We sell hobby drones through electronics and travel shops, and our buyers now ask for one that goes in a day bag. We need a foldable camera quadcopter, with its battery. The handset exists already.

1. Volume and cost: 30,000 a year, at no more than US$90 ex works with the battery and without the handset.
2. Flight: 25 minutes of mixed flying on one charge.
3. Mass: no more than 750 g at take-off. Full thrust must be at least twice the weight.
4. Folded, it fits a bag pocket of 210 x 140 x 90 mm.
5. It opens and folds by hand without tools, with no more than 5 N at the end of an arm. Nothing may fold by itself at full power.
6. The picture stays level and steady while the aircraft leans 15 degrees any way. In hover the camera can also look straight down. The lens must not touch hard, flat ground on landing.
7. The battery is changed by hand in the field and stays in through a 20 g jolt. Off the aircraft, it recharges within 8 hours from a 5 V, 2 A USB-C supply.
8. It works with our handset: picture by 5 GHz Wi-Fi, control at 2.4 GHz. It also records on a microSD card that comes out without opening the body.
9. It holds its place hands-off, outdoors and low down in a room.
10. It is for dry weather, 0 to 40 °C.
11. A broken propeller blade is the commonest repair. It must be possible to replace one blade alone with a small hand tool.

We are a consumer electronics maker with our own assembly lines. Within an hour's drive we can buy machining, sheet metal, die casting, plastic and rubber moulding, extrusion, springs, fasteners, composite tube, printed parts, circuit boards, painting and plating, besides catalogue motors, cells and radio modules.

The designer's answer:

**What the bag and the clock ask**

At the 750 g limit the aircraft weighs 7.4 N, so full thrust must reach 14.7 N, or 3.7 N a rotor. Long flight wants large propellers and a large battery; the pocket wants neither. I aim at 640 g to keep some reserve.

**Large slow propellers, three cells**

Three 3.7 V, 3,800 mAh cells hold 42 Wh and weigh 216 g. With 15% left unused, 25 minutes allows 86 W. I choose propellers 195 mm across and estimate 75 W in hover and 85 W in mixed flight. At 150 mm the power to hold the aircraft up rises by 195/150 = 1.3, and the flight shrinks to about 20 minutes.

Each rotor sits directly on a bought 1805 outrunner. At 7 A it gives 53 N mm and turns at 9,500 rpm for 4.4 N. Four of them draw 28 A, and the electronics about 1 A. A 30 A fuse and three 10 A contacts each way only just carry that, so their heating must be tested. Two cells would need about 44 A for the same power.

**Arms folded on two levels**

A rigid propeller would reach 97 mm beyond its shaft at both ends of the folded aircraft, and the length would pass 300 mm. Each blade therefore hangs on its own pivot and folds along the arm.

With all four arms on one level, a rear rotor must lie outside the front hinge's barrel. From the centreline that makes 42.9 + 11.4 + 20.7 = 75 mm, so 150 mm in all, against 140. I put the front arms high, between canopy and hull, and fold them aft. The rear arms lie low, between hull and belly, and fold forward. The rear rotors then tuck under the front hinge lugs with 1.8 mm to spare. Folded size is 181 x 122 x 80 mm. The price is a fixed order: front arms open first.

**A hinge that holds itself open**

A screw clamp is slow, and a plain friction hinge loosens with wear. I use two acetal face cams pressed together by a spring in each arm's barrel. Folded and open, the lobes stand halfway down a flank, so the spring keeps pushing the arm against its moulded stop.

A flank rises 1.4 mm in 25 degrees, or 3.2 mm per radian. The spring's 55 N therefore gives 0.18 N m even without friction, over three times the motor's 0.053 N m reaction. With friction, and 78 N at the top of the flank, the arm lets go at about 0.35 N m: 3 N at the motor. The spring reaches about 104 N as the lobes' ridges pass each other, and the pin's 6 mm head takes that at 6 MPa on the shell.

**Arms as open channels**

A carbon tube is lighter, but it needs glued ends and up to six wires threaded through it. The cost aim decides for a moulded ABS channel, open below. The wires are laid in, and one cover design closes all four arms. An open channel twists easily, so zigzag ribs cross it.

At the neck, 4.4 N x 100 mm x 7.9 mm / 1,060 mm4 gives 3.3 MPa. The weak place is the cam's tube in the rear arm's root. I estimate 17 MPa there at full thrust, against about 21 MPa for lasting load in ABS, so it needs a fatigue test.

**Blades held by shoulder pins**

The blades are glass-filled nylon, moulded in two hands. At full speed a 2.3 g blade, its centre 42 mm from the shaft, pulls 0.0023 x 995² x 0.042 = 95 N. A 2.98 mm hardened pin passes through hub bar, blade and hub plate into a reamed seat in the motor's bell. If the bar carried nothing, the pin would bend at 95 x 4.1 / 2.6 = 150 MPa, which is easy for class 10.9 steel. Its thread is only pulled. Undoing one pin frees one blade.

**Keeping the picture level**

Cropping a fixed camera's picture cannot make it look straight down. I hang the camera on three small direct-drive motors, each rated 4 N mm:

- Tilt: a 12 g camera with its centre 4 mm off the axis asks 0.5 N mm.
- Roll: the 6 g tilt motor, 16.5 mm off the axis, asks 1.0 N mm.
- Yaw: the axis is upright and carries no weight moment when level; leaned 15 degrees, the tilt motor asks 0.3 N mm.

Tilt runs from 20 degrees up to 90 down; roll and yaw run 25 each way. Only yaw has moulded stops.

The mount stands on four silicone balls. I estimate that it bounces at 45 Hz. Hover is 95 turns a second, so about 1/((95/45)² - 1) = 0.3 of the shake gets through.

**The battery through the tail**

A hatch on top would displace the 113 mm main board. The pack therefore slides in under the hull's deck from the tail, and two sprung latches hold it. A jolt of 20 g on 255 g is 50 N, 25 N a latch. That gives about 30 MPa in the hook's neck, against roughly 40 MPa yield. The sharp corner there adds to it and must be rounded.

The charger sits in the pack. At 0.65 A into 12.6 V it gives the cells 8.2 W, which leaves 1.8 W of the supply's 10 W for losses. Bulk charge is 3.8 / 0.65 = 5.8 hours, and the taper comes on top.

**Radios, sensors and heat**

Strip antennas hang upright in the front legs. The satellite patch faces up under the canopy, and an optical-flow camera looks down through the belly for rooms. The 2.5 W video module presses through a soft pad on a finned aluminium plate, whose fins stand in the open air between two skids. A slot in the left side takes the card when the arms are open.

**Wires across moving joints**

Each arm's wires leave its barrel through a window that faces into the body at every fold angle, with a loop to take up the swing. The camera's cables pass through the gimbal motors' 4 mm hollow shafts. Leads from the hull to the video module carry 65 mm of slack, so the belly can lie aside while they are plugged in.

**What moulding asks**

At 30,000 a year the shells, arms and gimbal frames are ABS mouldings. Body walls are 1.3 mm, and arms and gimbal 1.2. Walls lean 1 degree, ribs and bosses 0.6, and edges where the tool's halves meet 3. The pack's case is flame-retardant ABS. Hinge and blade pins are cold-headed.

**Assembly and repair**

The hull comes first, then dampers, gimbal, boards and front arms. The canopy is screwed from below and the front hinge pins follow. Then come the rear arms, belly and rear pins, and the front propellers last. With the battery out, a driver reaches the canopy's rear screws through holes in the belly.

**Check against the brief**

1. Cost: not costed; quotes must be summed against US$90 before release. The moulded arms, shared cover, cams and pins, and bought motors serve it.
2. Flight: not shown. 25.3 minutes by calculation leaves 1% on an estimated 85 W, before cold weakens the cells. If flight tests fall short, the pack must grow.
3. Mass: met by estimate, 640 of 750 g. Thrust: met by calculation, 17.6 N or 2.8 times the weight. The motors bear 7 A only for seconds.
4. Folded size: met, 181 x 122 x 80 mm in 210 x 140 x 90.
5. Folding: about 3 N by calculation, to be tested. Holding at full power: met, over three times (0.18 against 0.053 N m).
6. Camera angles: met for the lean, with 25 degrees of roll and 20 of upward tilt against 15. Straight down: met in level hover, but nose-up in wind, tilt must run past 90. Steadiness: to be tested. Landing: to be tested. The level camera is 11 mm clear, but looking steeply down leaves 2 mm, and full roll besides leaves almost nothing, so firmware must level it first.
7. Battery change: met, two finger latches. Jolt: to be tested with the corner rounded, as the hook's margin is modest. Charging: about 6.5 hours, to be tested.
8. Radio bands and card: met, by the bought module and the side slot. Radio link: to be tested.
9. Holding place: to be tested outdoors, not yet met in a room. There the flow camera needs a height sensor beside it, which isn't in the model yet.
10. Temperature: to be tested, above all the video module standing in still air at 40 °C; if too hot, it needs a larger plate. Cooling air enters freely, so rain is excluded.
11. Blade change: met, one pin and a small hex key.

Other weak spots: an open arm forced past its stop reaches, by estimate, 0.6 of yield at 14 N on the motor. The centre of mass lies about 5 mm behind the thrust centre, so the rear rotors work harder.

design.py (build123d, millimetres) builds the pieces and their assembly, and ends with product, the parts list, where each made piece names the folder of its shop programs. Its other words: bodies: what moves as one, the first standing still; joins: how the copies of a body hold; joints: a tree, each at 0 in the pose drawn; stops: copies that meet at the end of a range; followers: pushed along until they touch; springs: their two ends; cables: drawn only; order: each copy with the way it comes from, and how far; show: about six seconds of the product at work; yearly: how many are made in a year; spec: the ratings, loads, sizes and flows of such a product; drives: what moves each axis; tools: tool points with their payload; balances: it walks, flies, swims or balances. Part 1 of 3:

FILE: design.py
"""Folding camera quadcopter, folded. The nose points to -y, the aircraft's left side to +x."""

import math
from functools import cache

from build123d import *


WALL = 1.3  # body shells
THIN = 1.2  # arms, gimbal, battery cap
RIB = 1.0
DRAFT = math.tan(math.radians(1))
FINE_DRAFT = math.tan(math.radians(0.6))  # bosses, ribs, bores
SHUT_OFF = math.tan(math.radians(3))  # edges of notches, where the mould's halves shut on each other
COVE, ROOT_COVE = 0.6, 0.3  # inside corners between walls, and at the roots of ribs and bosses
PLAY = 0.2
LEAD_IN = 0.3

# Thread-forming screws: boss, pilot, clearance hole, room for the head
SHELL_SCREW = dict(boss=4.2, pilot=1.6, hole=2.3, head=4.2)
SMALL_SCREW = dict(boss=3.7, pilot=1.35, hole=2.0, head=3.6)

# Levels of the body
SEAM = 50  # canopy on hull
DECK = 46  # underside of the hull's deck, which roofs the battery tunnel
WAIST = 28  # hull on belly
KEEL = 5  # underside of the belly
DECK_TOP, KEEL_TOP = DECK + WALL, KEEL + WALL

# Canopy: plan at the seam from the nose to the tail, then the tail's corner and middle
PLAN = [(0, -89.8), (11, -88.8), (19.5, -85.7), (24.3, -81.5), (26.9, -76), (27.8, -67), (28.2, -48), (28.8, -22), (29.3, 4), (28.9, 28), (27.7, 52), (26.8, 70), (26.1, 82.5)]
TAIL_CORNER, TAIL_END = (20, 89.8), 91.2
# y, height of the ridge, radius of the crown
ROOF = [(-93, 67.0, 170), (-72, 72.3, 170), (-50, 75.6, 170), (-27, 77.7, 170), (-4, 78.5, 165), (20, 78.6, 150), (44, 77.9, 130), (64, 75.9, 110), (80, 72.3, 90), (94, 66.6, 75)]
# y, x of the spine's crease, its angle, x and z where the flank runs out
FLANK = [(-28, 18.5, 25, 30, 68), (-4, 16.7, 20, 30.6, 66.5), (20, 15, 13, 30.4, 64), (44, 14, 10, 28.9, 61), (64, 15, 16, 27.9, 57), (80, 17.5, 25, 27.3, 54), (94, 20, 38, 26.5, 51)]
HOOD_STEP = [(14, -15.2), (33, -27.7)]  # where the flank ends against the hood
# The hood's bevel, which widens into the nose facet: its outline low down and above the roof
BEVEL_LEVELS = (53, 79.5)
BEVEL = [((0, -91.8), (0, -84.6)), ((11, -91.1), (9.5, -83.9)), ((22, -89.2), (16.4, -82)), ((30.5, -84.6), (19.9, -78)), ((35.2, -72), (21.5, -68.5)), ((37.6, -50), (22.9, -50)), ((39, -20), (24.2, -20))]
PANEL = [(8, -93), (19.2, -83.6), (7.3, -49.7, 3)]  # sunk trapezoid that runs on over the nose facet
PANEL_DEPTH, PANEL_TOP, PANEL_FALL, PANEL_SETBACK, PANEL_ROUND = 0.8, 75.5, 11, 1.2, 3
PANEL_RUN_OUT, PANEL_RUN_Y = [(11.1, 52), (21, 52), (21, 71.2), (13.8, 67.1), (11.9, 61.8)], -87  # x, z of the ramp in which each side of the panel meets the nose, and its station
SHOULDER = [(22, -73.4), (40.7, -60, 0.8), (40.7, -43.9, 0.8), (34.5, -39.9, 2), (22, -19)]  # its flat top
SHOULDER_TOP, SHOULDER_LEAN, SHOULDER_FALL, SHOULDER_BEVEL = (28, -50, 70.2), 3, 3, 1.8
WINDOW = [(10.5, SEAM - 2), (22.6, SEAM - 2), (22.2, 58.2, 2), (10.8, 55.2, 1)]  # x, z of the dark nose windows
ARM_STOP = (31, -32.6, 3.4, 4.6)  # x, y, width, length of the pad that a folded front arm rests on
FRONT_STOP_CORNER, REAR_STOP_CORNER = ((39.2, -63.4), 35), ((42.1, 76), -35)  # the outer corner of each open stop, and the bearing of the facet that breaks it
STOP_SCREW = (30, -63.5)  # ties the open front arm's stop to the hull
CANOPY_SCREWS = [(17.3, -81, SEAM, 9), (*STOP_SCREW, SEAM, 9), (21, 20, 60, 9), (21, 72, 56, 9)]  # x, y, where boss meets cup, depth of the pilot
TAIL_VENTS, TAIL_VENT = (0.2, 0.5, 0.8), (1, 56)  # their places along the tail's corner; width and top

# Hull and belly
TRUNK_HALF, TRUNK_FRONT, HULL_END = 25.5, -36.5, 78
FRONT_LUG = [(22, -74.8), (43.6, -60.6, 3), (43.6, -42.6, 3), (36, -38.4, 2), (22, -15)]
REAR_LUG = [(22, 47.5), (48.5, 57.5, 8), (48.5, 72, 6), (40.5, 77.4, 3), (22, 77.4)]
STOP_TENON, TENON_H = (5.6, 1.7, 0.5, 37, 75.45), 1.8  # ties the open rear arm's stop to the hull
LUG_DEPTH, LUG_HEIGHT = 4, 6  # below and above the rear arm's root
DUCT = [(19, 50), (31.5, 53, 2), (31.5, 76.1, 2), (19, 76.5)]  # fairing that leads the rear arm's wires up; the battery's hook catches in it
DUCT_SLOT = (22.8, 60.5, 5.8, 13)  # x, y, width, length in the deck; the motor's plug passes it
DUCT_WALL_X, DUCT_WALL_TOP, DUCT_LANE = 23.7, 43.5, 25.3  # the wall between duct and battery, and the line of the wires behind it
BELLY_SCREW, BELLY_CUP = (13, -29.8), 36
LEAD_SLOT = (-29.8, 14, 5)  # y, width, length in the deck, ahead of the battery
RAIL_X, GUIDE_YS, GUIDE_RAMP, DRIVER_HOLE = 18.3, (-16, 38), 25, 3.4
FEET, FOOT_D, FOOT_H = [(13, -21), (13, 63)], 8, 2.2

# Folds
FRONT_PIVOT, REAR_PIVOT, FOLD = (34.3, -51), (38, 65), 120
ROOT_R, ROOT_H = 8.6, 13.6
FRONT_ARM_Z, REAR_ARM_Z = SEAM + PLAY, WAIST - PLAY - ROOT_H
SPIGOT_D, SPIGOT_H, THRUST_LAND = 2 * (ROOT_R - THIN - 0.1), 2.8, 7  # the root's bearing below, and the land that it turns on above
CAM_R, CAM_TRACK, CAM_BODY, CAM_FLOOR = 5.7, 4.2, 1.5, 1.2  # outer and inner radius of the lobes, thickness of the fixed and the sliding cam
CAM_LIFT, CAM_ROOF = 1.4, 0.4  # heights of a lobe's flank, and of the roof that keeps the arm from parking on top
CAM_FLANK, CAM_CLIMB, CAM_RIDGE, CAM_TURN = 25, 12.5, 3, 110  # degrees: a whole flank, what is left to climb at either stop, the ridge, the sliding cam's clocking
CAM_SKIRT, CAM_KEY = (9.1, 6), 2  # diameter and height of the sliding cam's cup, width of its two keys
CAM_NOTCH, CAM_NOTCHES = 1.6, (68, 112, 248, 292)  # width and bearings of the notches that hold the fixed cam
CAM_FLAT = CAM_R - 0.5  # a flat between the lobes keeps the gate's scar off the bore
CAM_STROKE = CAM_LIFT * CAM_CLIMB / CAM_FLANK + 2 * CAM_ROOF
FIXED_CAM_TURN, CAM_SEAT = CAM_TURN - FOLD / 2, -1.8  # its seat lies under the arm
SPRING_SEAT, SPRING_TOP = CAM_SEAT + CAM_BODY + 2 * (CAM_LIFT + CAM_ROOF) - CAM_STROKE + CAM_FLOOR, ROOT_H - 1.6
CAM_GUIDE = SPRING_SEAT + CAM_STROKE + PLAY  # the mouth of the sliding cam's guide
HINGE_SPRING = dict(wire=1.2, outer=7.2, active_coils=3, free_length=10.7, fitted_length=SPRING_TOP - SPRING_SEAT)  # 55 N at the stops and 78 N at a flank's top, where the detent lets go at 0.35 N m
SPRING_GRIP = HINGE_SPRING["outer"] - 0.04  # both end coils are a push fit, so that spring and cam hang in the arm
HINGE_PIN = dict(head=6, head_h=1.1, shank=3.5, shank_l=16.8, thread=2.5, pitch=0.45, thread_l=3.6, socket=2, edge=0.15)
INSERT_D, INSERT_L = 3.5, 4  # M2.5 heat-set insert
HOUSING_R, HOUSING_RIBS = 5.8, (266, 320, 15)  # the tube in the root that guides cam and spring, and the bearings of its ribs

# Arms, from the pivot: +y along the folded arm, +x outboard
FRONT_ARM = dict(beam=3.2, pod=6.2, length=118, leg=18)  # leg: its bearing from the arm's line
REAR_ARM = dict(beam=2.2, pod=2.2, length=115, leg=0)
BEAM_HALF, NECK, STEP_Y, STEP_SLANT = 6, 0.8, 18, 14  # the step runs aslant from the beam's inner edge
NECK_WALL, STRUT = 1.8, ((2.2, 5.1), (9, 11.6))
TWIST_RIBS, TWIST_PITCH, TWIST_FOOT = (26, 37.5, 49, 73, 84), 10, 5.2  # where each starts, its run along the arm, its lower edge
LEAD_ROOM = (1.9, 9.7)  # the leads run outboard of this line and under this height
LEAD_LEVELS = dict(lamp=(3.5, 4.25), antenna=5.05, motor=(6.15, 7.5, 8.85))  # one over the other through the root
BEAM_H, BEAM_END_H, BEAM_FALL = 16, 14.8, 1.8
POD_R, POD_H, MOTOR_SEAT, POD_FLOOR = 11.4, 9.5, 7, 2.4
POD_SLOT, POD_AIR = (12.4, 5.2, 2, -3.2), (3, 8, 33)  # the slot that the motor's plug passes; diameter, radius and bearing of two air holes
CAP_VENTS, CAP_VENT = 3, (12, 1.4, 2.6)  # length, width, pitch
LEG_REACH, LEG_LOBE = 13.4, 5
LEG_BACK = LEG_REACH + LEG_LOBE - 0.7
LEG = [(-0.5, 9.2, 8.6), (-15, 7, 7.4), (-26, 5.8, 5.6), (-30, 5.2, 4.4), (-48.4, 4.2, 3.8)]  # z, depth, width
LEG_END = -49.9
LEG_BORE, LEG_BORE_BACK, LEG_LIP = [(0.2, 5.2, 4.4), (-24, 2.2, 3.5)], 15.2, (6.3, 4)  # the lip: where it starts, its height
CAP_SCREW_R, CAP_SCREW_ANGLE, CAP_CUP = 7.2, 65, 1.5
COVER_FROM, COVER_TO, COVER_T, COVER_SCREWS, COVER_CUP = 9.2, 109.4, 1.1, (30, 60), 5
LAMP_Y, LAMP_L, LAMP_W, LAMP_PEG, LAMP_Z = 82, 11, 5, 6.2, 2.2
LAMP_BOARD, LAMP_PEG_HOLE, LAMP_LEADS = (7, 22, 0.8), 1.5, (1.3, -11.2)
ANTENNA = (2.4, 0.6, 18)

# Motors and propellers, from the motor's seat
BELL_R, BELL_FOOT, BELL_TOP = 10.8, 3.4, 13.5
BELL_VENTS = [(8.3, (66, 114, 246, 294), 32, 1.1), (5.8, (90, 270), 70, 1.3)]  # radius, bearings, span, width
PIN_SEAT_D, PIN_SEAT, BELL_RELIEF, BELL_BOSS = 3, 0.8, 0.45, 3.7  # a blade pin's reamed seat and its depth, the plain mouth of the thread below, the whole depth
STATOR_R, STACK, STACK_FOOT, COIL_END, STATOR_TEETH, MAGNETS = 9, 5, 3.7, 0.9, 12, 14
MOTOR_WASHER = (5, 0.3)  # captive on each motor screw
MOTOR_BASE, MOTOR_PCD, MOTOR_TUBE, MOTOR_SHAFT = 2.5, 12, 8.6, 3  # three M2
BEARING_683 = (3, 7, 3)  # bore, outside, width
HUB_L, HUB_W, PIVOT_R, HUB_PLATE, HUB_BAR, HUB_POST, HUB_PILOT = 23, 7, 7.5, 1.7, 2, 5.8, 4
EYE_D, EYE_H, END_PLAY = 7.4, 4.6, 0.1
BLADE_Z = BELL_TOP + HUB_PLATE + END_PLAY + EYE_H / 2
BAR_Z = BLADE_Z + EYE_H / 2 + END_PLAY
BLADE_PIN = dict(head=3.6, head_h=1, shank=PIN_SEAT_D - 0.02, shank_l=BAR_Z + HUB_BAR - BELL_TOP + PIN_SEAT, thread=2, pitch=0.4, thread_l=2.9, socket=1.3, edge=0.1)
BLADE_L, BLADE_TIP, ROOT_BOSS = 90, (5.5, 4.7), (3, 5.6)  # the boss: its distance from the pivot, its diameter
BLADE_EDGE = 0.3  # the trailing edge
BLADE_TAIL = (0.8, 0.8)  # the thickness that the melt needs, and the width over which it runs out to the edge
AEROFOIL = [(0, 0), (0.04, 0.54), (0.15, 0.89), (0.32, 1), (0.55, 0.83), (0.8, 0.44), (1, 0)]  # share of the chord, share of the thickness
# From the pivot: station, leading edge, trailing edge, pitch angle, thickness
BLADE = [(1.5, -3.1, 3.1, 2, 3), (5, -3.7, 3.9, 8, 2.8), (9, -5, 6.6, 15, 2.5), (14, -6.4, 11, 19, 2.1), (19, -7.2, 13.2, 20, 1.9), (27, -7.7, 12.9, 20, 1.7),
         (38, -7.7, 11, 18, 1.5), (51, -7.3, 8.7, 15, 1.3), (65, -6.3, 6.6, 12.5, 1.2), (78, -5.2, 4.9, 11, 1.1), (91, -4.2, 3.6, 10, 1)]
# Folded: angle of the hub bar, and of the outer and inner blade from the arm's line
ROTOR_POSES = [(-4, -4.5, 0), (-10, 0, 4.5), (12, 0.5, 5.5), (12, 0.5, 5.5)]

# Gimbal
TILT_Y, TILT_Z = -67.5, 21.5
CAMERA_HALF, CAMERA_H, CAMERA_FRONT, CAMERA_BACK = 13.3, 19, -17, 10  # from the tilt axis
CAMERA_FACE, LENS_D, SENSOR_Y, SENSOR = (21, 13), 8, -5, 14
CAMERA_SCREW = (4.4, 3.9)
GIMBAL_MOTOR = dict(d=15, h=6.5, flange=11, bore=4, screws=3.7)  # two M1.6 on each face
CUP_R, CUP_H, CUP_GAP, CAP_R, REACH = 10.2, 8.7, 0.5, 6.6, 18.5
CUP_FLOOR = GIMBAL_MOTOR["h"] - CUP_GAP
CAP_GLUE = 0.5  # the adhesive under a cap's rim, which also takes up its gate's scar
RIM = CAMERA_HALF + CUP_GAP
RIM_SETBACK = 0.4  # the yaw bracket's rim stands back, so that the yoke's drafted tongue rolls clear of it
TIE, TONGUE = (6, 16), 1.9  # the bracket's two edge rods and the web between them
ROLL_Y, YAW_Z = TILT_Y + REACH, TILT_Z + REACH
YAW_Y = ROLL_Y + CUP_GAP - RIM
YAW_RANGE, YAW_LUG, YAW_STOP = 25, (2, 8, 4), (1.6, 2.2, 7.8, 2)  # the lug's width, inner radius and height; a stop's width, length, inner radius and overlap
DAMPER_AT, DAMPER_H, GIMBAL_WINDOW = (12.5, 12), 7, 25
DAMPER_BALL, DAMPER_WALL, DAMPER_NECK, DAMPER_BORE, DAMPER_HEAD, DAMPER_LIP = 8.6, 0.5, 6.4, 5.2, 8.2, 0.8
MOUNT_Z = DECK_TOP + DAMPER_H
GIMBAL_BOARD, GIMBAL_BOARD_Z, GIMBAL_BOARD_SCREW = (32, 30, 1), 59.6, 13

# Boards and modules
MAIN_BOARD, MAIN_BOARD_AT = (35, 113, 1.2), (0, 19.5, 51.5)
MAIN_SCREW = (14.3, 52.5)  # from the board's middle
PLUG_WAYS, PLUG_PITCH, PLUG = 7, 2.5, (19.5, 5, 6)
PLUG_END = MAIN_BOARD_AT[1] + MAIN_BOARD[1] / 2
PLUG_Z = MAIN_BOARD_AT[2] + MAIN_BOARD[2] + PLUG[2] / 2
GPS_AT, GPS_SCREW = (0, -37, 68), 12.3
MAIN_POST = (14.3, -8)  # from the board's middle
ARM_SOCKETS = [(8.5, 22), (-8.5, 31), (8.5, 44), (-8.5, 53)]  # front left, front right, rear left, rear right
ARM_WAYS, ARM_PITCH, ARM_SOCKET, ARM_PLUG_H = 3, 2.5, (5.4, 10, 5), 7.5
LAMP_SOCKETS, LINK_H = [(14, -12), (13.8, 64)], 4.3  # front and rear; height of the small upright sockets
MAIN_LINKS = dict(gimbal=(-5.5, -32.5), video=(5.5, -32.5), gps=(0, -25.5))
GIMBAL_LINKS = dict(tilt=(10, -10.2), gyro=(0, -10.2), roll=(-10, -10.2), yaw=(6, 10.2), main=(-6, 11.2))  # from the gimbal board's middle
GIMBAL_POSTS = [(0, 12.5), (5, -12.5), (-5, -12.5)]
MODULE_Z, VIDEO_Y, VIDEO_SCREW, VIDEO = 10.3, 10, (12, 23.5), (31, 53)
VIDEO_LINKS = dict(right=(-8.2, 2.4, 1.3), camera=(-2.8, 7.4, 1.1), supply=(3.9, 5, 1.8), left=(8.2, 2.4, 1.3))  # x, width and height of the sockets along its front edge
FOLD_HALF, FOLD_LEVELS = 8.6, (43, 36.9, 30.8, 24.7, 18.6)  # the zigzag in which each lead to the video module has its slack
CARD_Y, CARD_SLOT, CARD_MOUTH = 6, (12.5, 2.4), 22  # for a microSD card, 11 x 1, and a fingernail
FLOW_Y, FLOW_SCREW = 46, 9
HEAT_PLATE, HEAT_PAD, HEAT_PAD_GAP = (34, 40, 1.5), (20, 26, 1), 0.75
FINS, FIN, FIN_PITCH, FIN_H = 10, 1, 3.3, 4.8  # they stand out through the belly, into the open air

# Battery
BATTERY_Z, CASE_FRONT, CASE_W, CASE_H, CASE_WALL, CASE_NOSE = 29.6, -26, 42.9, 30.2, 1.2, 2  # outside, at its front
CELL, FOAM, FOAM_SQUEEZED, THERMISTOR = (40, 93, 8.5), (34, 21, 2), 1.4, (4, 12, 0.5)
CELL_FRONT = CASE_FRONT + CASE_WALL + FOAM_SQUEEZED
SPACER_RELIEF = 0.4  # the spacer's lower edge stands this much higher, for the gate's scar
SPACER_Y, SPACER_STOPS = CELL_FRONT + CELL[1], (20, 31)  # the spacer's floor; heights of the cap's ribs that it stands against
PACK_KEY, PACK_KEY_Z = (8, 8, 1.6), 48.7  # a tongue under the connector, which finds its slot on the deck before the blades meet
FLANGE_END, CAP_END = HULL_END + THIN, 90
BATTERY_CAP = [(25, 12, 4), (25, SEAM - 0.3, 1.5), (15, SEAM - 0.3, 0.5), (15, 62, 2.5)]  # x, z
PACK_BOARD = [(19, 16, 1.5), (19, 47, 1), (12, 47, 1), (12, 59.5, 1.5)]  # x, z
PACK_BOARD_Y, PACK_BOARD_T, PACK_SCREWS = 83.2, 1.2, [(15.8, 19.3), (-15.8, 19.3), (0, 47)]
LATCH_Z, LATCH_T, LATCH_TRAVEL, LATCH_PAD, LATCH_SEAT, CATCH_Y = 39, 4, 2.1, 8.8, 7, 74.6
LATCH_SPRING = dict(wire=0.5, outer=4, active_coils=11, free_length=18, fitted_length=2 * LATCH_SEAT)  # 4.5 N at rest
BUTTON_Z, BUTTON_D, BUTTON_TRAVEL, BUTTON_PLAY, SWITCH_H = 28.5, 8, 0.25, 0.35, 4.3
USB_Z, USB = 19.5, (9, 3.3, 6.5)  # USB-C receptacle, upright
CELL_PADS = [(x, BATTERY_Z + 3) for x in (-14, 14, 9, -9)]  # plus, minus, upper tap, lower tap
THERMISTOR_Y, THERMISTOR_PADS = 80, [(16.4, 26.6), (16.4, 24.6)]  # from the cells' front end; on the pack board
CELL_TAB, TAB = 11.5, (6, 2.8, 0.2)


def pair(x, y):
    return [(x, y), (-x, y)]


def corners(x, y, centre=0):
    return pair(x, centre - y) + pair(x, centre + y)


def flipped(points):
    """The outline mirrored in x, running the same way round."""
    return [(-p[0], *p[1:]) for p in reversed(points)]


def whole(half):
    """A symmetric outline from its +x half."""
    return half + [p for p in flipped(half) if p[0]]


def oblong(width, length, radius=0, x=0, y=0):
    return [(x + i * width / 2, y + j * length / 2, radius) for i, j in ((1, -1), (1, 1), (-1, 1), (-1, -1))]


def polar(radius, angle, x=0, y=0):
    return x + radius * math.cos(math.radians(angle)), y + radius * math.sin(math.radians(angle))


def strip(start, end, width):
    """The outline of a rib from one point to another."""
    bearing = math.degrees(math.atan2(end[1] - start[1], end[0] - start[0]))
    return [polar(width / 2, bearing + side, *point) for point, side in ((start, -90), (end, -90), (end, 90), (start, 90))]


def hexagon(across_flats):
    return [polar(across_flats / math.sqrt(3), angle) for angle in range(0, 360, 60)]


def shrunk(points, by, least=0.3):
    """An anticlockwise outline of (x, y, corner radius) moved inward; least: the smallest radius left."""
    moved = []
    for before, here, after in zip(points[-1:] + points[:-1], points, points[1:] + points[:1]):
        into, out = (Vector(b[0] - a[0], b[1] - a[1]).normalized() for a, b in ((before, here), (here, after)))
        mitre = Vector(-into.Y - out.Y, into.X + out.X) * (by / (1 + into.dot(out)))
        radius = here[2] if len(here) > 2 else 0
        moved.append((here[0] + mitre.X, here[1] + mitre.Y, radius and max(radius - by * math.copysign(1, into.cross(out).Z), least)))
    return moved


def outline(points, plane=Plane.XY):
    """A sketch of a polygon with rounded corners."""
    with BuildSketch(plane) as sketch:
        Polygon(*[p[:2] for p in points], align=None)
        for x, y, radius in (p for p in points if len(p) > 2 and p[2]):
            fillet(sketch.vertices().sort_by_distance((x, y, 0))[0], radius)
    return sketch.sketch


def stack(points, levels, plane=Plane.XY, least=0.3):
    """A drafted block: the outline at each (height, inset) of levels."""
    with BuildPart() as block:
        loft([outline(shrunk(points, inset, least), plane.offset(height)) for height, inset in levels], ruled=True)
    return block.part


def slab(points, start, end, plane=Plane.XY):
    with BuildPart() as block:
        extrude(outline(points, plane.offset(start)), amount=end - start, dir=plane.z_dir)
    return block.part


def rib(points, tip, root, plane=Plane.XY, draft=FINE_DRAFT):
    """A rib or slot that has this outline at its tip and widens toward its root."""
    return stack(points, [(tip, 0), (root, -abs(root - tip) * draft)], plane)


def posts(spots, d, tip, root, mode=Mode.ADD, plane=Plane.XY, draft=FINE_DRAFT):
    """Round bosses, or cored holes, that are d across at the tip and widen toward the root."""
    height = abs(root - tip)
    radii = (d / 2, d / 2 + height * draft)[:: 1 if root > tip else -1]
    with Locations(*[plane.location * Pos(x, y, (tip + root) / 2) for x, y in spots]):
        Cone(*radii, height, mode=mode) if draft else Cylinder(d / 2, height, mode=mode)


def holes(spots, d, start, end, plane=Plane.XY):
    posts(spots, d, start, end, Mode.SUBTRACT, plane, 0)


def bores(spots, d, mouth, end, plane=Plane.XY, draft=0):
    """Holes with a lead-in chamfer at their mouth."""
    way = math.copysign(1, end - mouth)
    floor = d / 2 - abs(end - mouth) * draft
    with BuildPart(mode=Mode.PRIVATE) as pin:
        revolve(outline([(0, mouth), (d / 2 + LEAD_IN, mouth), (d / 2, mouth + way * LEAD_IN), (floor, end), (0, end)], Plane.XZ), Axis.Z)
    add([plane.location * Pos(x, y) * pin.part for x, y in spots], mode=Mode.SUBTRACT)


def spigots(spots, d, tip, root, draft=0):
    """Round seats with a lead-in chamfer at their tip."""
    way = math.copysign(1, root - tip)
    with BuildPart(mode=Mode.PRIVATE) as pin:
        revolve(outline([(0, tip), (d / 2 - LEAD_IN, tip), (d / 2, tip + way * LEAD_IN), (d / 2 + abs(root - tip) * draft, root), (0, root)], Plane.XZ), Axis.Z)
    add([Pos(x, y) * pin.part for x, y in spots])


def pilots(spots, screw, mouth, end, plane=Plane.XY):
    """Cored holes in which a screw forms its thread."""
    bores(spots, screw["pilot"] + 0.05, mouth, end, plane, FINE_DRAFT)


def screw_bosses(spots, screw, tip, root, depth, plane=Plane.XY):
    posts(spots, screw["boss"], tip, root, plane=plane)
    pilots(spots, screw, tip, tip + math.copysign(depth, root - tip), plane)


def screw_cups(spots, screw, outside, top, plane=Plane.XY):
    """Cups that sink a screw's head from the face at outside; they end at top."""
    way = math.copysign(1, top - outside)
    posts(spots, screw["head"] + 2 * RIB, top, outside + way * RIB, plane=plane)
    posts(spots, screw["head"], top - way * THIN, outside - way, Mode.SUBTRACT, plane)
    holes(spots, screw["hole"], top, top - way * THIN, plane)


def inside_corners(part, where=lambda x, y, z: True, hollow=False):
    """The edges at which two faces meet in a sharp inside corner; where picks among them by their middles. hollow: the part is the room in a piece."""
    sides = {}
    for face in part.faces():
        for edge in face.edges():
            sides.setdefault(edge, []).append((face, edge))
    found = []
    for edge, faces in sides.items():
        if len(faces) == 2 and where(*edge @ 0.5):
            (first, run), (second, _) = faces
            normals = [face.normal_at(edge @ 0.5) for face in (first, second)]
            if normals[0].cross(run % 0.5).dot(normals[1]) * (-1 if hollow else 1) > 0.7:
                found.append(edge)
    return found


def at_height(*heights):
    """Picks what lies at one of these z."""
    return lambda x, y, z: any(abs(z - height) < 0.01 for height in heights)


def coved(room, end=0):
    """A hollow whose floor, or with end -1 its ceiling, is rounded into its walls."""
    return room.fillet(COVE, room.faces().sort_by(Axis.Z)[end].edges())


def mirrored(shape):
    with BuildPart() as other:
        add(shape)
        mirror(about=Plane.YZ, mode=Mode.REPLACE)
    return other.part


def both_sides(shape):
    return [shape, mirrored(shape)]


def station(y):
    """The plane of x and z at y."""
    return Plane.XZ.offset(-y)


# ---------------------------------------------------------------- canopy


def plan_sketch(z, inset):
    points = [p[:2] for p in shrunk(whole(PLAN + [TAIL_CORNER, (0, TAIL_END)]), inset)]
    right, corner, end = points[: len(PLAN)], points[len(PLAN)], points[len(PLAN) + 1]
    with BuildSketch(Plane.XY.offset(z)) as sketch:
        with BuildLine():
            Spline(*flipped(right[1:]), *right)
            Line(right[-1], corner)
            ThreePointArc(corner, end, (-corner[0], corner[1]))
            Line((-corner[0], corner[1]), flipped(right)[0])
        make_face()
    return sketch.sketch


def plan_block(levels):
    with BuildPart() as block:
        loft([plan_sketch(z, inset) for z, inset in levels], ruled=True)
    return block.part


def canopy_walls(inset):
    """The canopy's plan with its draft; a room reaches below the seam."""
    return plan_block([(z, inset + (z - SEAM) * DRAFT) for z in (SEAM - 3 * bool(inset), SEAM + 31)])


def crown(x, y):
    """Height of the roof."""
    (y0, *low), (y1, *high) = next(rows for rows in zip(ROOF, ROOF[1:]) if y <= rows[1][0])
    ridge, radius = (a + (b - a) * (y - y0) / (y1 - y0) for a, b in zip(low, high))
    return ridge - x * x / (2 * radius)


def hood(inset, setback=0):
    """All that lies under the crowned roof and inside the bevel; setback: how much further the bevel leans."""
    half, foot = 42, SEAM - 6
    with BuildPart() as form:
        for y, _, _ in ROOF:
            with BuildSketch(station(y)):
                with BuildLine():
                    arc = ThreePointArc(*[(x, crown(x, y) - 1.03 * inset) for x in (-half, 0, half)])
                    Polyline(arc @ 1, (half, foot), (-half, foot), arc @ 0)
                make_face()
        loft()
        low, high = BEVEL_LEVELS
        for z in (foot - 1, high):
            share = (z - low) / (high - low)
            side = [tuple(a + (b - a) * share for a, b in zip(*row)) for row in BEVEL]
            points = [p[:2] for p in shrunk(whole(side + [(side[-1][0], TAIL_END + 6)]), 1.1 * inset + setback * share)][: len(side) + 1]
            with BuildSketch(Plane.XY.offset(z)):
                with BuildLine():
                    Spline(*flipped(points[1:-1]), *points[:-1])
                    Polyline(*points[-2:], *flipped(points[-2:]))
                make_face()
        loft(ruled=True, mode=Mode.INTERSECT)
    return form.part


def flank(inset):
    """What is taken off beside the spine, from the hood's step to the tail."""
    lead = 1.3
    with BuildPart() as scoop:
        for y, x, angle, x_end, z_end in FLANK:
            x, drop = x - 0.3 * inset, 1.05 * inset
            start = (x - lead, crown(x - lead, y) - drop + lead * math.tan(math.radians(angle)))
            end = (x_end - inset, z_end - 0.5 * inset)
            with BuildSketch(station(y)):
                with BuildLine():
                    ThreePointArc(start, (x, crown(x, y) - drop), end)
                    Polyline(end, (36, end[1]), (36, 84), (start[0], 84), start)
                make_face()
        loft()
        (x0, y0), (x1, y1) = HOOD_STEP
        ahead = [(x0 - 6, y1 - 12), (x1 + 8, y1 - 12), (x1 + 8, y1 - 5), (x1, y1), (x0, y0), (x0 - 6, y0)]
        add(stack(ahead, [(62, inset - 3), (86, inset + 1.8)]), mode=Mode.SUBTRACT)
    return scoop.part


def panel(inset):
    """The sunk nose panel."""
    top = Plane(origin=(0, PANEL[-1][1], PANEL_TOP)).rotated((PANEL_FALL, 0, 0))
    shape = whole(PANEL)
    with BuildPart() as recess:
        loft([outline(shrunk(shape, 1.2 - inset), Plane.XY.offset(SEAM + 3)),
              *[outline(seen_on(top.offset(z - inset), shrunk(shape, by - inset)), top.offset(z - inset)) for z, by in ((-1.4, 0.9), (2.6, -1.8))]], ruled=True)
        floor = hood(inset + PANEL_DEPTH, PANEL_SETBACK)
        brow = floor.edges().sort_by_distance((0, PANEL[1][1], crown(0, PANEL[1][1])))[0]
        add(floor if inset else floor.fillet(PANEL_ROUND, [brow]), mode=Mode.SUBTRACT)
        if not inset:
            with BuildPart(mode=Mode.PRIVATE) as ramp:
                extrude(outline(PANEL_RUN_OUT, station(PANEL_RUN_Y)), amount=6, dir=(0, 1, -0.5), both=True)
            add(both_sides(ramp.part), mode=Mode.SUBTRACT)
    return recess.part


def seen_on(plane, points):
    """An outline of the plan, in the coordinates of a sloping plane straight above it."""
    lift = lambda x, y: plane.origin.Z - ((x - plane.origin.X) * plane.z_dir.X + (y - plane.origin.Y) * plane.z_dir.Y) / plane.z_dir.Z
    return [(*tuple(plane.to_local_coords(Vector(x, y, lift(x, y))))[:2], radius) for x, y, radius in points]


def shoulder(inset):
    top = Plane(origin=SHOULDER_TOP).rotated((SHOULDER_FALL, SHOULDER_LEAN, 0))
    edge, crest = top.offset(-2.2 - 0.5 * inset), top.offset(-inset)
    with BuildPart() as form:
        loft([outline(shrunk(SHOULDER, inset - SHOULDER_BEVEL - 0.35), Plane.XY.offset(SEAM - bool(inset))),
              outline(seen_on(edge, shrunk(SHOULDER, inset - SHOULDER_BEVEL)), edge),
              outline(seen_on(crest, shrunk(SHOULDER, 0.5 * inset)), crest)], ruled=True)
    return form.part


@cache
def canopy_form(inset=0):
    """The canopy's skin, or with an inset the room under it."""
    with BuildPart() as form:
        add(canopy_walls(inset))
        add(hood(inset), mode=Mode.INTERSECT)
        add(both_sides(flank(inset)), mode=Mode.SUBTRACT)
        add(panel(inset), mode=Mode.SUBTRACT)
        add(both_sides(shoulder(inset)))
    return form.part


def swing(sizes, pivot, way):
    """Plan of the opening in which a left arm swings; its two edges are the arm's stops. way: 1 if it folds aft."""
    inner, outer = sizes["beam"] - BEAM_HALF, sizes["beam"] + BEAM_HALF - NECK
    opened = [tuple(Vector(outer, y).rotate(Axis.Z, -FOLD))[:2] for y in (0, 26)]
    points = [(inner, 0), *opened, (30, 0), (30, 30), (inner, 30)]
    return [(pivot[0] + x, pivot[1] + way * y) for x, y in points][::way]


def shut_off(corner, bearing, way, tip, root):
    """Breaks a stop's outer corner by a leaning facet that looks along the bearing, and runs on outward from there. way: -1 toward the nose."""
    plane = Plane.XY.rotated((0, 0, bearing)).shift_origin((*corner, 0))
    return rib(oblong(40, 40, 0, 20, 17 * way), tip, root, plane, SHUT_OFF)


def canopy_openings():
    """Notches from the seam: the front arms' swing, the nose windows, the battery's tower, and vents that let out the air which enters round the gimbal."""
    top = FRONT_ARM_Z + ROOT_H + PLAY
    arm = stack(swing(FRONT_ARM, FRONT_PIVOT, 1), [(SEAM - 1, -0.06), (top, 0.2)]) + shut_off(*FRONT_STOP_CORNER, -1, top, SEAM - 1)
    window = slab(WINDOW, -PLAN[4][1] + 3, -PLAN[0][1] + 15, Plane.XZ) - canopy_walls(WALL + 0.6)
    half, height = BATTERY_CAP[-1][0] + 0.35, BATTERY_CAP[-1][1] + 0.3
    tower = slab(whole([(half + (height - SEAM + 1) * SHUT_OFF, SEAM - 1), (half, height, 2.8)]), -TAIL_END - 15, -PLAN[-1][1], Plane.XZ)
    start, corner = Vector(PLAN[-1]), Vector(TAIL_CORNER) - Vector(PLAN[-1])
    across = corner.normalized().rotate(Axis.Z, 90) * 2.5
    vents = [rib(strip(*[tuple(start + corner * share + across * way)[:2] for way in (1, -0.4)], TAIL_VENT[0]), TAIL_VENT[1], SEAM - 1, draft=SHUT_OFF) for share in TAIL_VENTS]
    return [*both_sides(arm), *both_sides(window), tower, *vents, *map(mirrored, vents)]


def upper_hinge_seat(pivots, under, root, mode):
    """A boss for the hinge pin's insert, and ribs on which the arm's root bears."""
    posts(pivots, 2 * INSERT_D, under, root, mode)
    for x, y in pivots:
        for size in ((2 * ROOT_R + 3, THIN), (THIN, 2 * ROOT_R + 3)):
            add(rib(oblong(*size, 0, x, y), under, root), mode=mode)


def front_stop_box():
    """Ribs that close a box between the open arm's stop, the shoulder's wall and a screw's boss."""
    face = FRONT_ARM["beam"] + BEAM_HALF - NECK + NECK_WALL / 2 - 0.2
    near, far = (polar(math.hypot(face, y), math.degrees(math.atan2(y, face)) - FOLD, *FRONT_PIVOT) for y in (3.6, 11))
    with BuildPart() as box:
        for start, end, width in ((near, far, NECK_WALL), (near, STOP_SCREW, THIN), (STOP_SCREW, polar(6, -55, *STOP_SCREW), THIN)):
            add(rib(strip(start, end, width), SEAM - 0.5, 74))
        posts([FRONT_PIVOT], 2 * ROOT_R + 0.3, 75, SEAM - 1, Mode.SUBTRACT)
    return box.part


@cache
def make_canopy():
    hinges, hinge_z = pair(*FRONT_PIVOT), FRONT_ARM_Z + ROOT_H + PLAY
    receiver = pair(GPS_SCREW, GPS_AT[1])
    with BuildPart() as room:
        add(canopy_form(WALL))
        fillet(inside_corners(room.part, lambda x, y, z: y > PLAN[4][1] and z > hinge_z, hollow=True), COVE)  # the roof's creases
        for x, y, z, _ in CANOPY_SCREWS:
            posts(pair(x, y), SHELL_SCREW["boss"] - 0.2, z, 80, Mode.SUBTRACT)
        posts(receiver, SMALL_SCREW["boss"], GPS_AT[2] + 1, 80, Mode.SUBTRACT)
        upper_hinge_seat(hinges, hinge_z, 74, Mode.SUBTRACT)
        add(both_sides(rib(oblong(*ARM_STOP[2:], 0, *ARM_STOP[:2]), SEAM - 0.5, 74)), mode=Mode.SUBTRACT)
        add(both_sides(front_stop_box()), mode=Mode.SUBTRACT)
    with BuildPart() as canopy:
        add(canopy_form())
        add(room.part, mode=Mode.SUBTRACT)
        add(canopy_openings(), mode=Mode.SUBTRACT)
        # coves at the roots of the bosses, in the stops' boxes and round the hinges' seats
        bosses = receiver + [spot for x, y, *_ in CANOPY_SCREWS[2:] for spot in pair(x, y)]
        fillet(inside_corners(canopy.part, lambda x, y, z: any(math.dist((x, y), spot) < SHELL_SCREW["boss"] for spot in bosses)), ROOT_COVE)
        fillet(inside_corners(canopy.part, lambda x, y, z: abs(x) > STOP_SCREW[0] and y < STOP_SCREW[1] + 3.5 and SEAM + 5 < z < hinge_z - 2), ROOT_COVE)
        reach = lambda x, y: ROOT_R - (2.6 if x > FRONT_PIVOT[0] and y > FRONT_PIVOT[1] else 0.6)
        fillet(inside_corners(canopy.part, lambda x, y, z: math.dist((abs(x), y), FRONT_PIVOT) < reach(abs(x), y) and abs(x) > SHOULDER_TOP[0] and hinge_z + 0.1 < z < SHOULDER_TOP[2] - 0.7), ROOT_COVE)
        for x, y, z, depth in CANOPY_SCREWS:
            pilots(pair(x, y), SHELL_SCREW, z, z + depth)
        pilots(receiver, SMALL_SCREW, GPS_AT[2] + 1, GPS_AT[2] + 6)
        bores(hinges, INSERT_D, hinge_z, hinge_z + INSERT_L + 0.5)
    return canopy.part


@cache
def make_left_window():
    pane = [(x, max(z, SEAM - 0.1), radius) for x, z, radius in shrunk(WINDOW, 0)]
    start, end = -PLAN[4][1] + 1, -PLAN[0][1] + 2
    with BuildPart() as flange:
        add(slab([(x, max(z, SEAM), radius) for x, z, radius in shrunk(pane, -1.1)], start, end, Plane.XZ))
        add(canopy_walls(WALL), mode=Mode.INTERSECT)
    with BuildPart() as window:
        add(slab(shrunk(pane, 0.1), start, end, Plane.XZ))
        add(canopy_walls(0.2), mode=Mode.INTERSECT)
        add(flange.part)
        add(canopy_walls(WALL + 1.1), mode=Mode.SUBTRACT)
    return window.part


def make_right_window():
    return mirrored(make_left_window())


# ---------------------------------------------------------------- hull and belly


def trunk(front=0):
    return whole([(TRUNK_HALF, TRUNK_FRONT + front, 5), (TRUNK_HALF, HULL_END + 8)])


def lower_hinge_seat(pivots, z, under, turn):
    """A hollow spigot that the arm's root turns on, with four ribs that hold the fixed cam, and the pin's counterbore; z: underside of the arm."""
    spigots(pivots, SPIGOT_D - 2 * SPIGOT_H * DRAFT, z + SPIGOT_H, under + RIB, DRAFT)
    for x, y in pivots:
        add(rib(oblong(2 * ROOT_R - 0.6, RIB, 0, x, y), z - PLAY, under + WALL))
        add(rib(oblong(RIB, 2 * ROOT_R - 0.6, 0, x, y), z - PLAY, under + WALL))
    posts(pivots, 2 * CAM_R + PLAY, z + CAM_SEAT, z + SPIGOT_H, Mode.SUBTRACT)
    for x, y in pivots:
        for angle in CAM_NOTCHES:
            ends = [polar(radius, angle + math.copysign(1, x) * turn, x, y) for radius in (CAM_TRACK + 0.1, CAM_R + 0.6)]
            add(stack(strip(*ends, CAM_NOTCH - 0.1), [(z + CAM_SEAT, 0), (z + CAM_SEAT + CAM_BODY - LEAD_IN, 0), (z + CAM_SEAT + CAM_BODY - 0.1, PLAY)]))
    head = z + ROOT_H + PLAY - HINGE_PIN["shank_l"]
    holes(pivots, HINGE_PIN["head"] + 0.4, head, under - 1)
    holes(pivots, HINGE_PIN["shank"] + 0.15, head, z)


def case_size(y):
    """Half width and half height of the tapered battery case at y."""
    return tuple(size / 2 + (y - CASE_FRONT) * FINE_DRAFT for size in (CASE_W, CASE_H))


def beyond_hull_end():
    """The hull's and belly's end faces, which the battery's flange stops on; they lean forward toward the keel for draft."""
    lean = [(HULL_END - FINE_DRAFT * (SEAM + 5 - z), z) for z in (0, SEAM + 5)]
    return slab([lean[0], (HULL_END + 20, 0), (HULL_END + 20, SEAM + 5), lean[1]], -50, 50, Plane.YZ)


def rear_lug_roof(inset):
    """The hull's upper rear lug, with the fairing that rises from it."""
    below = WAIST - bool(inset)
    with BuildPart() as lug:
        add(stack(REAR_LUG, [(below, inset), (WAIST + LUG_HEIGHT - 2 - inset / 2, inset + 0.1), (WAIST + LUG_HEIGHT - inset, inset / 2 + 1.8)]))
        fall = [(x, WAIST + LUG_HEIGHT - inset - 0.05 - (x - TRUNK_HALF) * DRAFT) for x in (TRUNK_HALF - 6, TRUNK_HALF + 30)]  # draft for the mould's slide
        add(slab([*fall, (fall[1][0], DECK), (fall[0][0], DECK)], -HULL_END - 5, 0, Plane.XZ), mode=Mode.SUBTRACT)
        top = [(min(x, TRUNK_HALF + 1.4), y + (0.3 if y < REAR_PIVOT[1] else -0.3), *rest) for x, y, *rest in DUCT]
        loft([outline(shrunk(DUCT, inset), Plane.XY.offset(WAIST + 1)), outline(shrunk(top, inset), Plane.XY.offset(DECK + 2.4 * (not inset)))], ruled=True)
    return lug.part


def pan(inset):
    """The hull's shallow top: chin, front lugs and deck."""
    levels = [(DECK + inset, 2.2 + inset / 2), (DECK + 2.4 + inset / 2, 0.08 + inset), (SEAM + bool(inset), inset)]
    deck, lug = plan_block(levels), stack(FRONT_LUG, [(z, by - 0.7 * (k == 0)) for k, (z, by) in enumerate(levels)], least=1 if inset else 0.3)
    with BuildPart() as form:
        add([coved(deck), *both_sides(coved(lug))] if inset else [deck, *both_sides(lug)])
    return form.part


def tunnel():
    return coved(stack(trunk(), [(WAIST - 1, WALL + 0.1), (DECK, WALL + 0.1 + (DECK - WAIST + 1) * FINE_DRAFT)]), -1)


def damper_spots():
    return corners(*DAMPER_AT, YAW_Y)


def main_screw_spots():
    return corners(*MAIN_SCREW, MAIN_BOARD_AT[1])


@cache
def make_hull():
    rear_hinges = pair(*REAR_PIVOT)
    with BuildPart() as lug_room:
        add(both_sides(rear_lug_roof(WALL)))
        upper_hinge_seat(rear_hinges, WAIST, DECK, Mode.SUBTRACT)
        add(both_sides(rib(shrunk(oblong(*STOP_TENON), -RIB - 0.1), WAIST, WAIST + LUG_HEIGHT)), mode=Mode.SUBTRACT)
    with BuildPart() as lip:
        add(plan_block([(DECK_TOP - 0.3, WALL + 0.1), (SEAM - 0.2, WALL - 0.4), (SEAM, WALL + 0.15), (SEAM + 1.4, WALL + 0.2)]))
        add(plan_block([(DECK, WALL + 1.25), (SEAM + 2, WALL + 1.15)]), mode=Mode.SUBTRACT)
        add(slab(oblong(80, 62, 0, 0, 16), DECK_TOP, SEAM + 3), mode=Mode.INTERSECT)
    walls = stack(trunk(), [(WAIST, 0.25), (DECK + 2.6, 0)])
    with BuildPart() as cove:  # between the tunnel's walls and the deck; it runs out where the deck no longer overhangs
        add([walls, slab(oblong(80, 200), DECK, DECK + 3)])
        fillet(inside_corners(cove.part), COVE)
        add(plan_block([(DECK - 1, 3.2), (DECK + 0.5, 2)]), mode=Mode.INTERSECT)
    with BuildPart() as hull:
        add(pan(0))
        add([walls, cove.part, *both_sides(rear_lug_roof(0))])
        add([pan(WALL), tunnel(), lug_room.part], mode=Mode.SUBTRACT)
        add(beyond_hull_end(), mode=Mode.SUBTRACT)
        add(lip.part)
        lower_hinge_seat(pair(*FRONT_PIVOT), FRONT_ARM_Z, DECK, FIXED_CAM_TURN)
        # coves round the rear hinges' seats
        fillet(inside_corners(hull.part, lambda x, y, z: abs(x) > TRUNK_HALF + 0.3 and 0 < y < REAR_PIVOT[1] + 5 and WAIST + 2 < z < WAIST + LUG_HEIGHT - 1), ROOT_COVE)
        bores(rear_hinges, INSERT_D, WAIST, WAIST + INSERT_L + 0.5)
        add(both_sides(rib(shrunk(oblong(*STOP_TENON), -0.08), WAIST + TENON_H + 0.3, WAIST - 0.1)), mode=Mode.SUBTRACT)
        # the battery's guides: ramped ones at the sides, four under the deck, and a slot for its tongue on top
        for y in GUIDE_YS:
            x, z = case_size(y + 1)
            ramp = (TRUNK_HALF - 1.1 - x) / math.tan(math.radians(GUIDE_RAMP))
            add(both_sides(rib([(x + 0.3, y - 0.5), (TRUNK_HALF - 0.8, y - 0.5), (TRUNK_HALF - 0.8, y + 0.5 + ramp), (x + 0.3, y + 0.5)], WAIST + 2, DECK + 0.3)))
            add(both_sides(slab(oblong(RIB, 6, 0, RAIL_X, y - 2), BATTERY_Z + z + 0.15, DECK + 0.3)))
        add(both_sides(rib(oblong(THIN, PACK_KEY[1], 0, (PACK_KEY[0] + THIN + PLAY) / 2, HULL_END - 0.6 - PACK_KEY[1] / 2), PACK_KEY_Z + 1.1, DECK_TOP - 0.3)))
        screw_bosses(pair(*BELLY_SCREW), SHELL_SCREW, BELLY_CUP, DECK + 0.3, DECK - BELLY_CUP)
        for x, y, z, _ in CANOPY_SCREWS:
            screw_cups(pair(x, y), SHELL_SCREW, DECK, z)
        screw_bosses(main_screw_spots(), SMALL_SCREW, MAIN_BOARD_AT[2], DECK + RIB, 4.4)
        posts(pair(MAIN_POST[0], MAIN_BOARD_AT[1] + MAIN_POST[1]), 2.4, MAIN_BOARD_AT[2], DECK + RIB)
        # coves at the roots of what stands on the deck and hangs under it
        fillet(inside_corners(hull.part, lambda x, y, z: at_height(DECK_TOP)(x, y, z) and y > PLAN[4][1] or at_height(DECK)(x, y, z) and abs(x) < RAIL_X + 1 and y > TRUNK_FRONT + 2), ROOT_COVE)
        # the gimbal's window and dampers, and the ways for leads
        holes([(0, YAW_Y)], GIMBAL_WINDOW, DECK, DECK_TOP)
        holes(damper_spots(), DAMPER_NECK, DECK, DECK_TOP)
        add(slab(oblong(*LEAD_SLOT[1:], 1.5, 0, LEAD_SLOT[0]), DECK - 1, DECK_TOP + 0.1), mode=Mode.SUBTRACT)
        add(both_sides(slab(oblong(*DUCT_SLOT[2:], 1, *DUCT_SLOT[:2]), DECK - 0.1, SEAM)), mode=Mode.SUBTRACT)
    return hull.part


def belly_form(inset):
    top, shelf = WAIST + bool(inset), REAR_ARM_Z - PLAY - LUG_DEPTH
    keel = stack(trunk(), [(KEEL + inset, 4.6 + 0.6 * inset), (13 + 0.25 * inset, 0.5 + inset), (top, 0.25 + inset)], least=1 if inset else 0.3)
    lug = stack(REAR_LUG, [(shelf + inset, 1.6 + inset / 2), (shelf + 2.2 + inset / 2, 0.25 + inset), (top, inset)])
    with BuildPart() as form:
        add([coved(keel), *both_sides(coved(lug))] if inset else [keel, *both_sides(lug)])
    return form.part


def belly_openings():
    """Notches from the waist in which the rear arms swing."""
    floor, folded = REAR_ARM_Z - PLAY, (REAR_PIVOT[0] + REAR_ARM["beam"] - BEAM_HALF - 0.03, DUCT[1][1])
    notch = stack(swing(REAR_ARM, REAR_PIVOT, -1), [(floor, -0.02), (WAIST + 1, -0.16)])
    return both_sides(notch + shut_off(*REAR_STOP_CORNER, 1, floor, WAIST + 1) + shut_off(folded, 0, -1, floor, WAIST + 1))


def beyond_mouth():
    """Between the walls' ends, which the battery's flange stops on, the belly's end leans further: there the mould shuts across the battery's mouth."""
    half, end = TRUNK_HALF - 1.4, HULL_END - 0.3
    with BuildPart() as beyond:
        loft([outline(oblong(2 * (half + fall * FINE_DRAFT), 20, 0, 0, end + 10 - fall * SHUT_OFF), Plane.XY.offset(WAIST - fall)) for fall in (-1, WAIST)], ruled=True)
    return beyond.part


def rear_stop_post():
    """Fills the lug between its wall and the arm's root, behind the open arm's stop."""
    x, y = REAR_PIVOT
    with BuildPart() as post:
        add(rib(oblong(12, 9, 0, x + 1.5, y + ROOT_R + 0.7), WAIST + 2, KEEL))
        posts([REAR_PIVOT], 2 * ROOT_R + 2 * PLAY, REAR_ARM_Z - PLAY - 0.1, WAIST + 3, Mode.SUBTRACT)
    return post.part

def duct_wall(foot):
    """Parts the rear arm's wires from the battery and guides it at the mouth; above the waist it stands in the hull's duct, clear of the latch."""
    front, hook = DUCT[1][1] + 1, CATCH_Y - 4.8
    side = [(front - 6.7, foot), (HULL_END + 1, foot), (HULL_END + 1, WAIST), (CATCH_Y - 0.3, WAIST), (CATCH_Y - 0.5, LATCH_Z - 3, 1.5), (hook, LATCH_Z - 3), (hook - 0.2, DUCT_WALL_TOP, 1.5),
            (front + 0.3, DUCT_WALL_TOP, 1.5), (front, WAIST), (front - 6.7, WAIST)]
    inner, outer = DUCT_WALL_X - THIN / 2, DUCT_WALL_X + THIN / 2
    with BuildPart() as wall:
        add(rib([(inner, front - 9), (outer, front - 9), (outer, HULL_END - 2), (outer + 0.4, HULL_END - 1.6), (outer + 0.4, HULL_END + 0.5), (outer + 0.1, HULL_END + 0.5), (inner, HULL_END - 3)], DUCT_WALL_TOP + 1, KEEL))
        add(slab(side, inner - 2, outer + 2, Plane.YZ), mode=Mode.INTERSECT)
        add(beyond_hull_end(), mode=Mode.SUBTRACT)
    return wall.part


def fin_window():
    return oblong((FINS - 1) * FIN_PITCH + FIN + 0.6, HEAT_PLATE[1] + 0.4, 0.3, 0, VIDEO_Y)


def driver_holes():
    """Through these a driver reaches the canopy's rear screws while the battery is out."""
    return [spot for x, y, *_ in CANOPY_SCREWS if y > TRUNK_FRONT for spot in pair(x, y)]


def card_slot():
    return slab(oblong(*CARD_SLOT, 0.5, CARD_Y, MODULE_Z + 1.8), RAIL_X + 2, TRUNK_HALF + 2, Plane.YZ)


@cache
def make_belly():
    feet = [spot for foot in FEET for spot in pair(*foot)]
    sill = BATTERY_Z - case_size(HULL_END)[1] - 0.15
    with BuildPart() as room:
        add(belly_form(WALL))
        # rails for the battery; the left one is broken for the memory card
        for x, start, end in [(-RAIL_X, CASE_FRONT, HULL_END), (RAIL_X, CASE_FRONT, CARD_Y - 8), (RAIL_X, CARD_Y + 8, HULL_END)]:
            side = [(start, KEEL), (end, KEEL), *[(y, BATTERY_Z - case_size(y)[1] - 0.15) for y in (end, start + 3)]]
            with BuildPart(mode=Mode.SUBTRACT):
                add(rib(oblong(WALL, 120, 0, x, 26), sill + 2, KEEL))
                add(slab(side, x - 2, x + 2, Plane.YZ), mode=Mode.INTERSECT)
        fillet([edge for foot in room.faces().sort_by(Axis.Z)[0].inner_wires() for edge in foot.edges()], ROOT_COVE)
        add(rib(oblong(60, 2 * WALL + 1.5, 0, 0, HULL_END - 0.7), sill, KEEL), mode=Mode.SUBTRACT)
        add([*both_sides(rear_stop_post()), *both_sides(duct_wall(KEEL_TOP))], mode=Mode.SUBTRACT)
    with BuildPart() as belly:
        add(belly_form(0))
        posts(feet, FOOT_D + 1.6, FOOT_H, KEEL + 0.5, draft=0.15)
        add(both_sides(rib(oblong(WALL, HEAT_PLATE[1] + 4, 0.4, HEAT_PLATE[0] / 2, VIDEO_Y), KEEL_TOP - FIN_H - 0.3, KEEL + 0.3)))  # skids that guard the fins
        add([room.part, beyond_hull_end(), *belly_openings()], mode=Mode.SUBTRACT)
        add(both_sides(duct_wall(WAIST - 1)))
        add(beyond_mouth(), mode=Mode.SUBTRACT)
        posts(feet, FOOT_D - 1, FOOT_H + WALL, KEEL_TOP, Mode.SUBTRACT, draft=0.1)
        lower_hinge_seat(pair(*REAR_PIVOT), REAR_ARM_Z, REAR_ARM_Z - PLAY - LUG_DEPTH, -FIXED_CAM_TURN)
        screw_cups(pair(*BELLY_SCREW), SHELL_SCREW, KEEL, BELLY_CUP)
        # seats of the video board and the flow camera
        screw_bosses(corners(*VIDEO_SCREW, VIDEO_Y) + pair(FLOW_SCREW, FLOW_Y), SMALL_SCREW, MODULE_Z, KEEL + RIB, 4.4)
        # coves round the feet, the skids and the bosses, and along the ducts' walls
        fillet(inside_corners(belly.part, lambda x, y, z: at_height(KEEL, FOOT_H + WALL)(x, y, z) or at_height(KEEL_TOP)(x, y, z) and FEET[0][1] < y < FEET[1][1]), ROOT_COVE)
        fillet(inside_corners(belly.part, lambda x, y, z: DUCT_WALL_X < abs(x) < TRUNK_HALF and at_height(REAR_ARM_Z - PLAY - LUG_DEPTH + WALL)(x, y, z)), ROOT_COVE)
        holes([(0, FLOW_Y)], 7, KEEL, KEEL_TOP)
        holes(driver_holes(), DRIVER_HOLE, KEEL - 1, sill + 1)
        add(both_sides(stack(oblong(*STOP_TENON), [(WAIST - 0.1, 0), (WAIST + TENON_H - LEAD_IN, 0.02), (WAIST + TENON_H, LEAD_IN)])))
        add([slab(fin_window(), KEEL, KEEL_TOP), card_slot()], mode=Mode.SUBTRACT)
    return belly.part


# ---------------------------------------------------------------- arms


def pod_plane(sizes):
    """Centred on the motor, with +x toward the leg."""
    return Plane(origin=(sizes["pod"], sizes["length"], 0), x_dir=(*polar(1, 90 - sizes["leg"]), 0))


def pod_sketch(plane, inset, lobe):
    """The motor pod's plan; a front pod runs out in a lobe over its leg."""
    big, small = POD_R - inset, LEG_LOBE - inset
    touch = math.degrees(math.acos((POD_R - LEG_LOBE) / LEG_REACH))
    with BuildSketch(plane) as sketch:
        if lobe:
            with BuildLine():
                back = ThreePointArc(polar(big, touch), (-big, 0), polar(big, -touch))
                front = ThreePointArc(polar(small, -touch, LEG_REACH), (LEG_REACH + small, 0), polar(small, touch, LEG_REACH))
                Line(back @ 1, front @ 0)
                Line(front @ 1, back @ 0)
            make_face()
        else:
            Circle(big)
    return sketch.sketch


def pod_block(plane, levels, lobe):
    with BuildPart() as block:
        loft([pod_sketch(plane.offset(z), inset, lobe) for z, inset in levels], ruled=True)
    return block.part


def beam(sizes, inset):
    """The arm's channel, or with an inset its hollow: a neck at the root, a step up, a step down to the pod."""
    end, lean = sizes["length"], DRAFT
    rows = [(0, NECK, ROOT_H - 0.3, 0.2), (STEP_Y + inset, NECK, ROOT_H - 0.3, 0.5), (STEP_Y + 2 + inset, 0, BEAM_H, BEAM_FALL),
            (end - 16 - inset, 0, BEAM_END_H, BEAM_FALL), (end - 12.4 - inset, 0, POD_H - 0.2 - 2.2 * inset, 0), (end - 5 - inset, 0, POD_H - 0.2 - 2.2 * inset, 0)]
    foot = -bool(inset)
    with BuildPart() as form:
        sections = []
        for y, neck, height, fall in rows:
            wall = NECK_WALL if neck and inset else inset
            inner, outer = sizes["beam"] - BEAM_HALF + wall, sizes["beam"] + BEAM_HALF - neck - wall
            high, low = height - wall, height - fall - wall
            points = [(inner + foot * lean, foot), (outer - foot * lean, foot), (outer - low * lean, low, 1.2 if inset else 1.6), (inner + high * lean, high, 2.6 - inset)]
            slant, edge = STEP_SLANT * (0 < y < end / 2), sizes["beam"] - BEAM_HALF
            plane = Plane(origin=(edge, y, 0), x_dir=(*polar(1, slant), 0), z_dir=(*polar(1, slant - 90), 0))
            sections.append(outline([((x - edge) / math.cos(math.radians(slant)), *rest) for x, *rest in points], plane))
        loft(sections, ruled=True)
    return form.part


def wire_window():
    """Where the leads leave the root; it faces into the body at every angle of the fold."""
    return rib([polar(HOUSING_R + 1.3, 186), polar(ROOT_R + 2.5, 190), polar(ROOT_R + 2.5, 235), polar(HOUSING_R + 1.3, 240)], LEAD_ROOM[1], -1, draft=SHUT_OFF)


def twist_ribs(x):
    with BuildPart() as ribs:
        for k, y in enumerate(TWIST_RIBS):
            reach = (0.7 - BEAM_HALF) * (-1) ** k
            add(rib(strip((x - reach, y), (x + reach, y + TWIST_PITCH), RIB), TWIST_FOOT, BEAM_H))
        add(rib(oblong(6, 120, 0, x + LEAD_ROOM[0] + 3, 60), LEAD_ROOM[1], 0), mode=Mode.SUBTRACT)
    return ribs.part


def pod_room(plane, top, lobe, play=0):
    return pod_block(plane, [(z, THIN + play + (z + 1) * DRAFT) for z in (-1, top)], lobe)


def motor_screw_spots():
    return [polar(MOTOR_PCD / 2, angle) for angle in (0, 120, 240)]


def cap_screw_spots():
    return [polar(CAP_SCREW_R, side * CAP_SCREW_ANGLE) for side in (1, -1)]
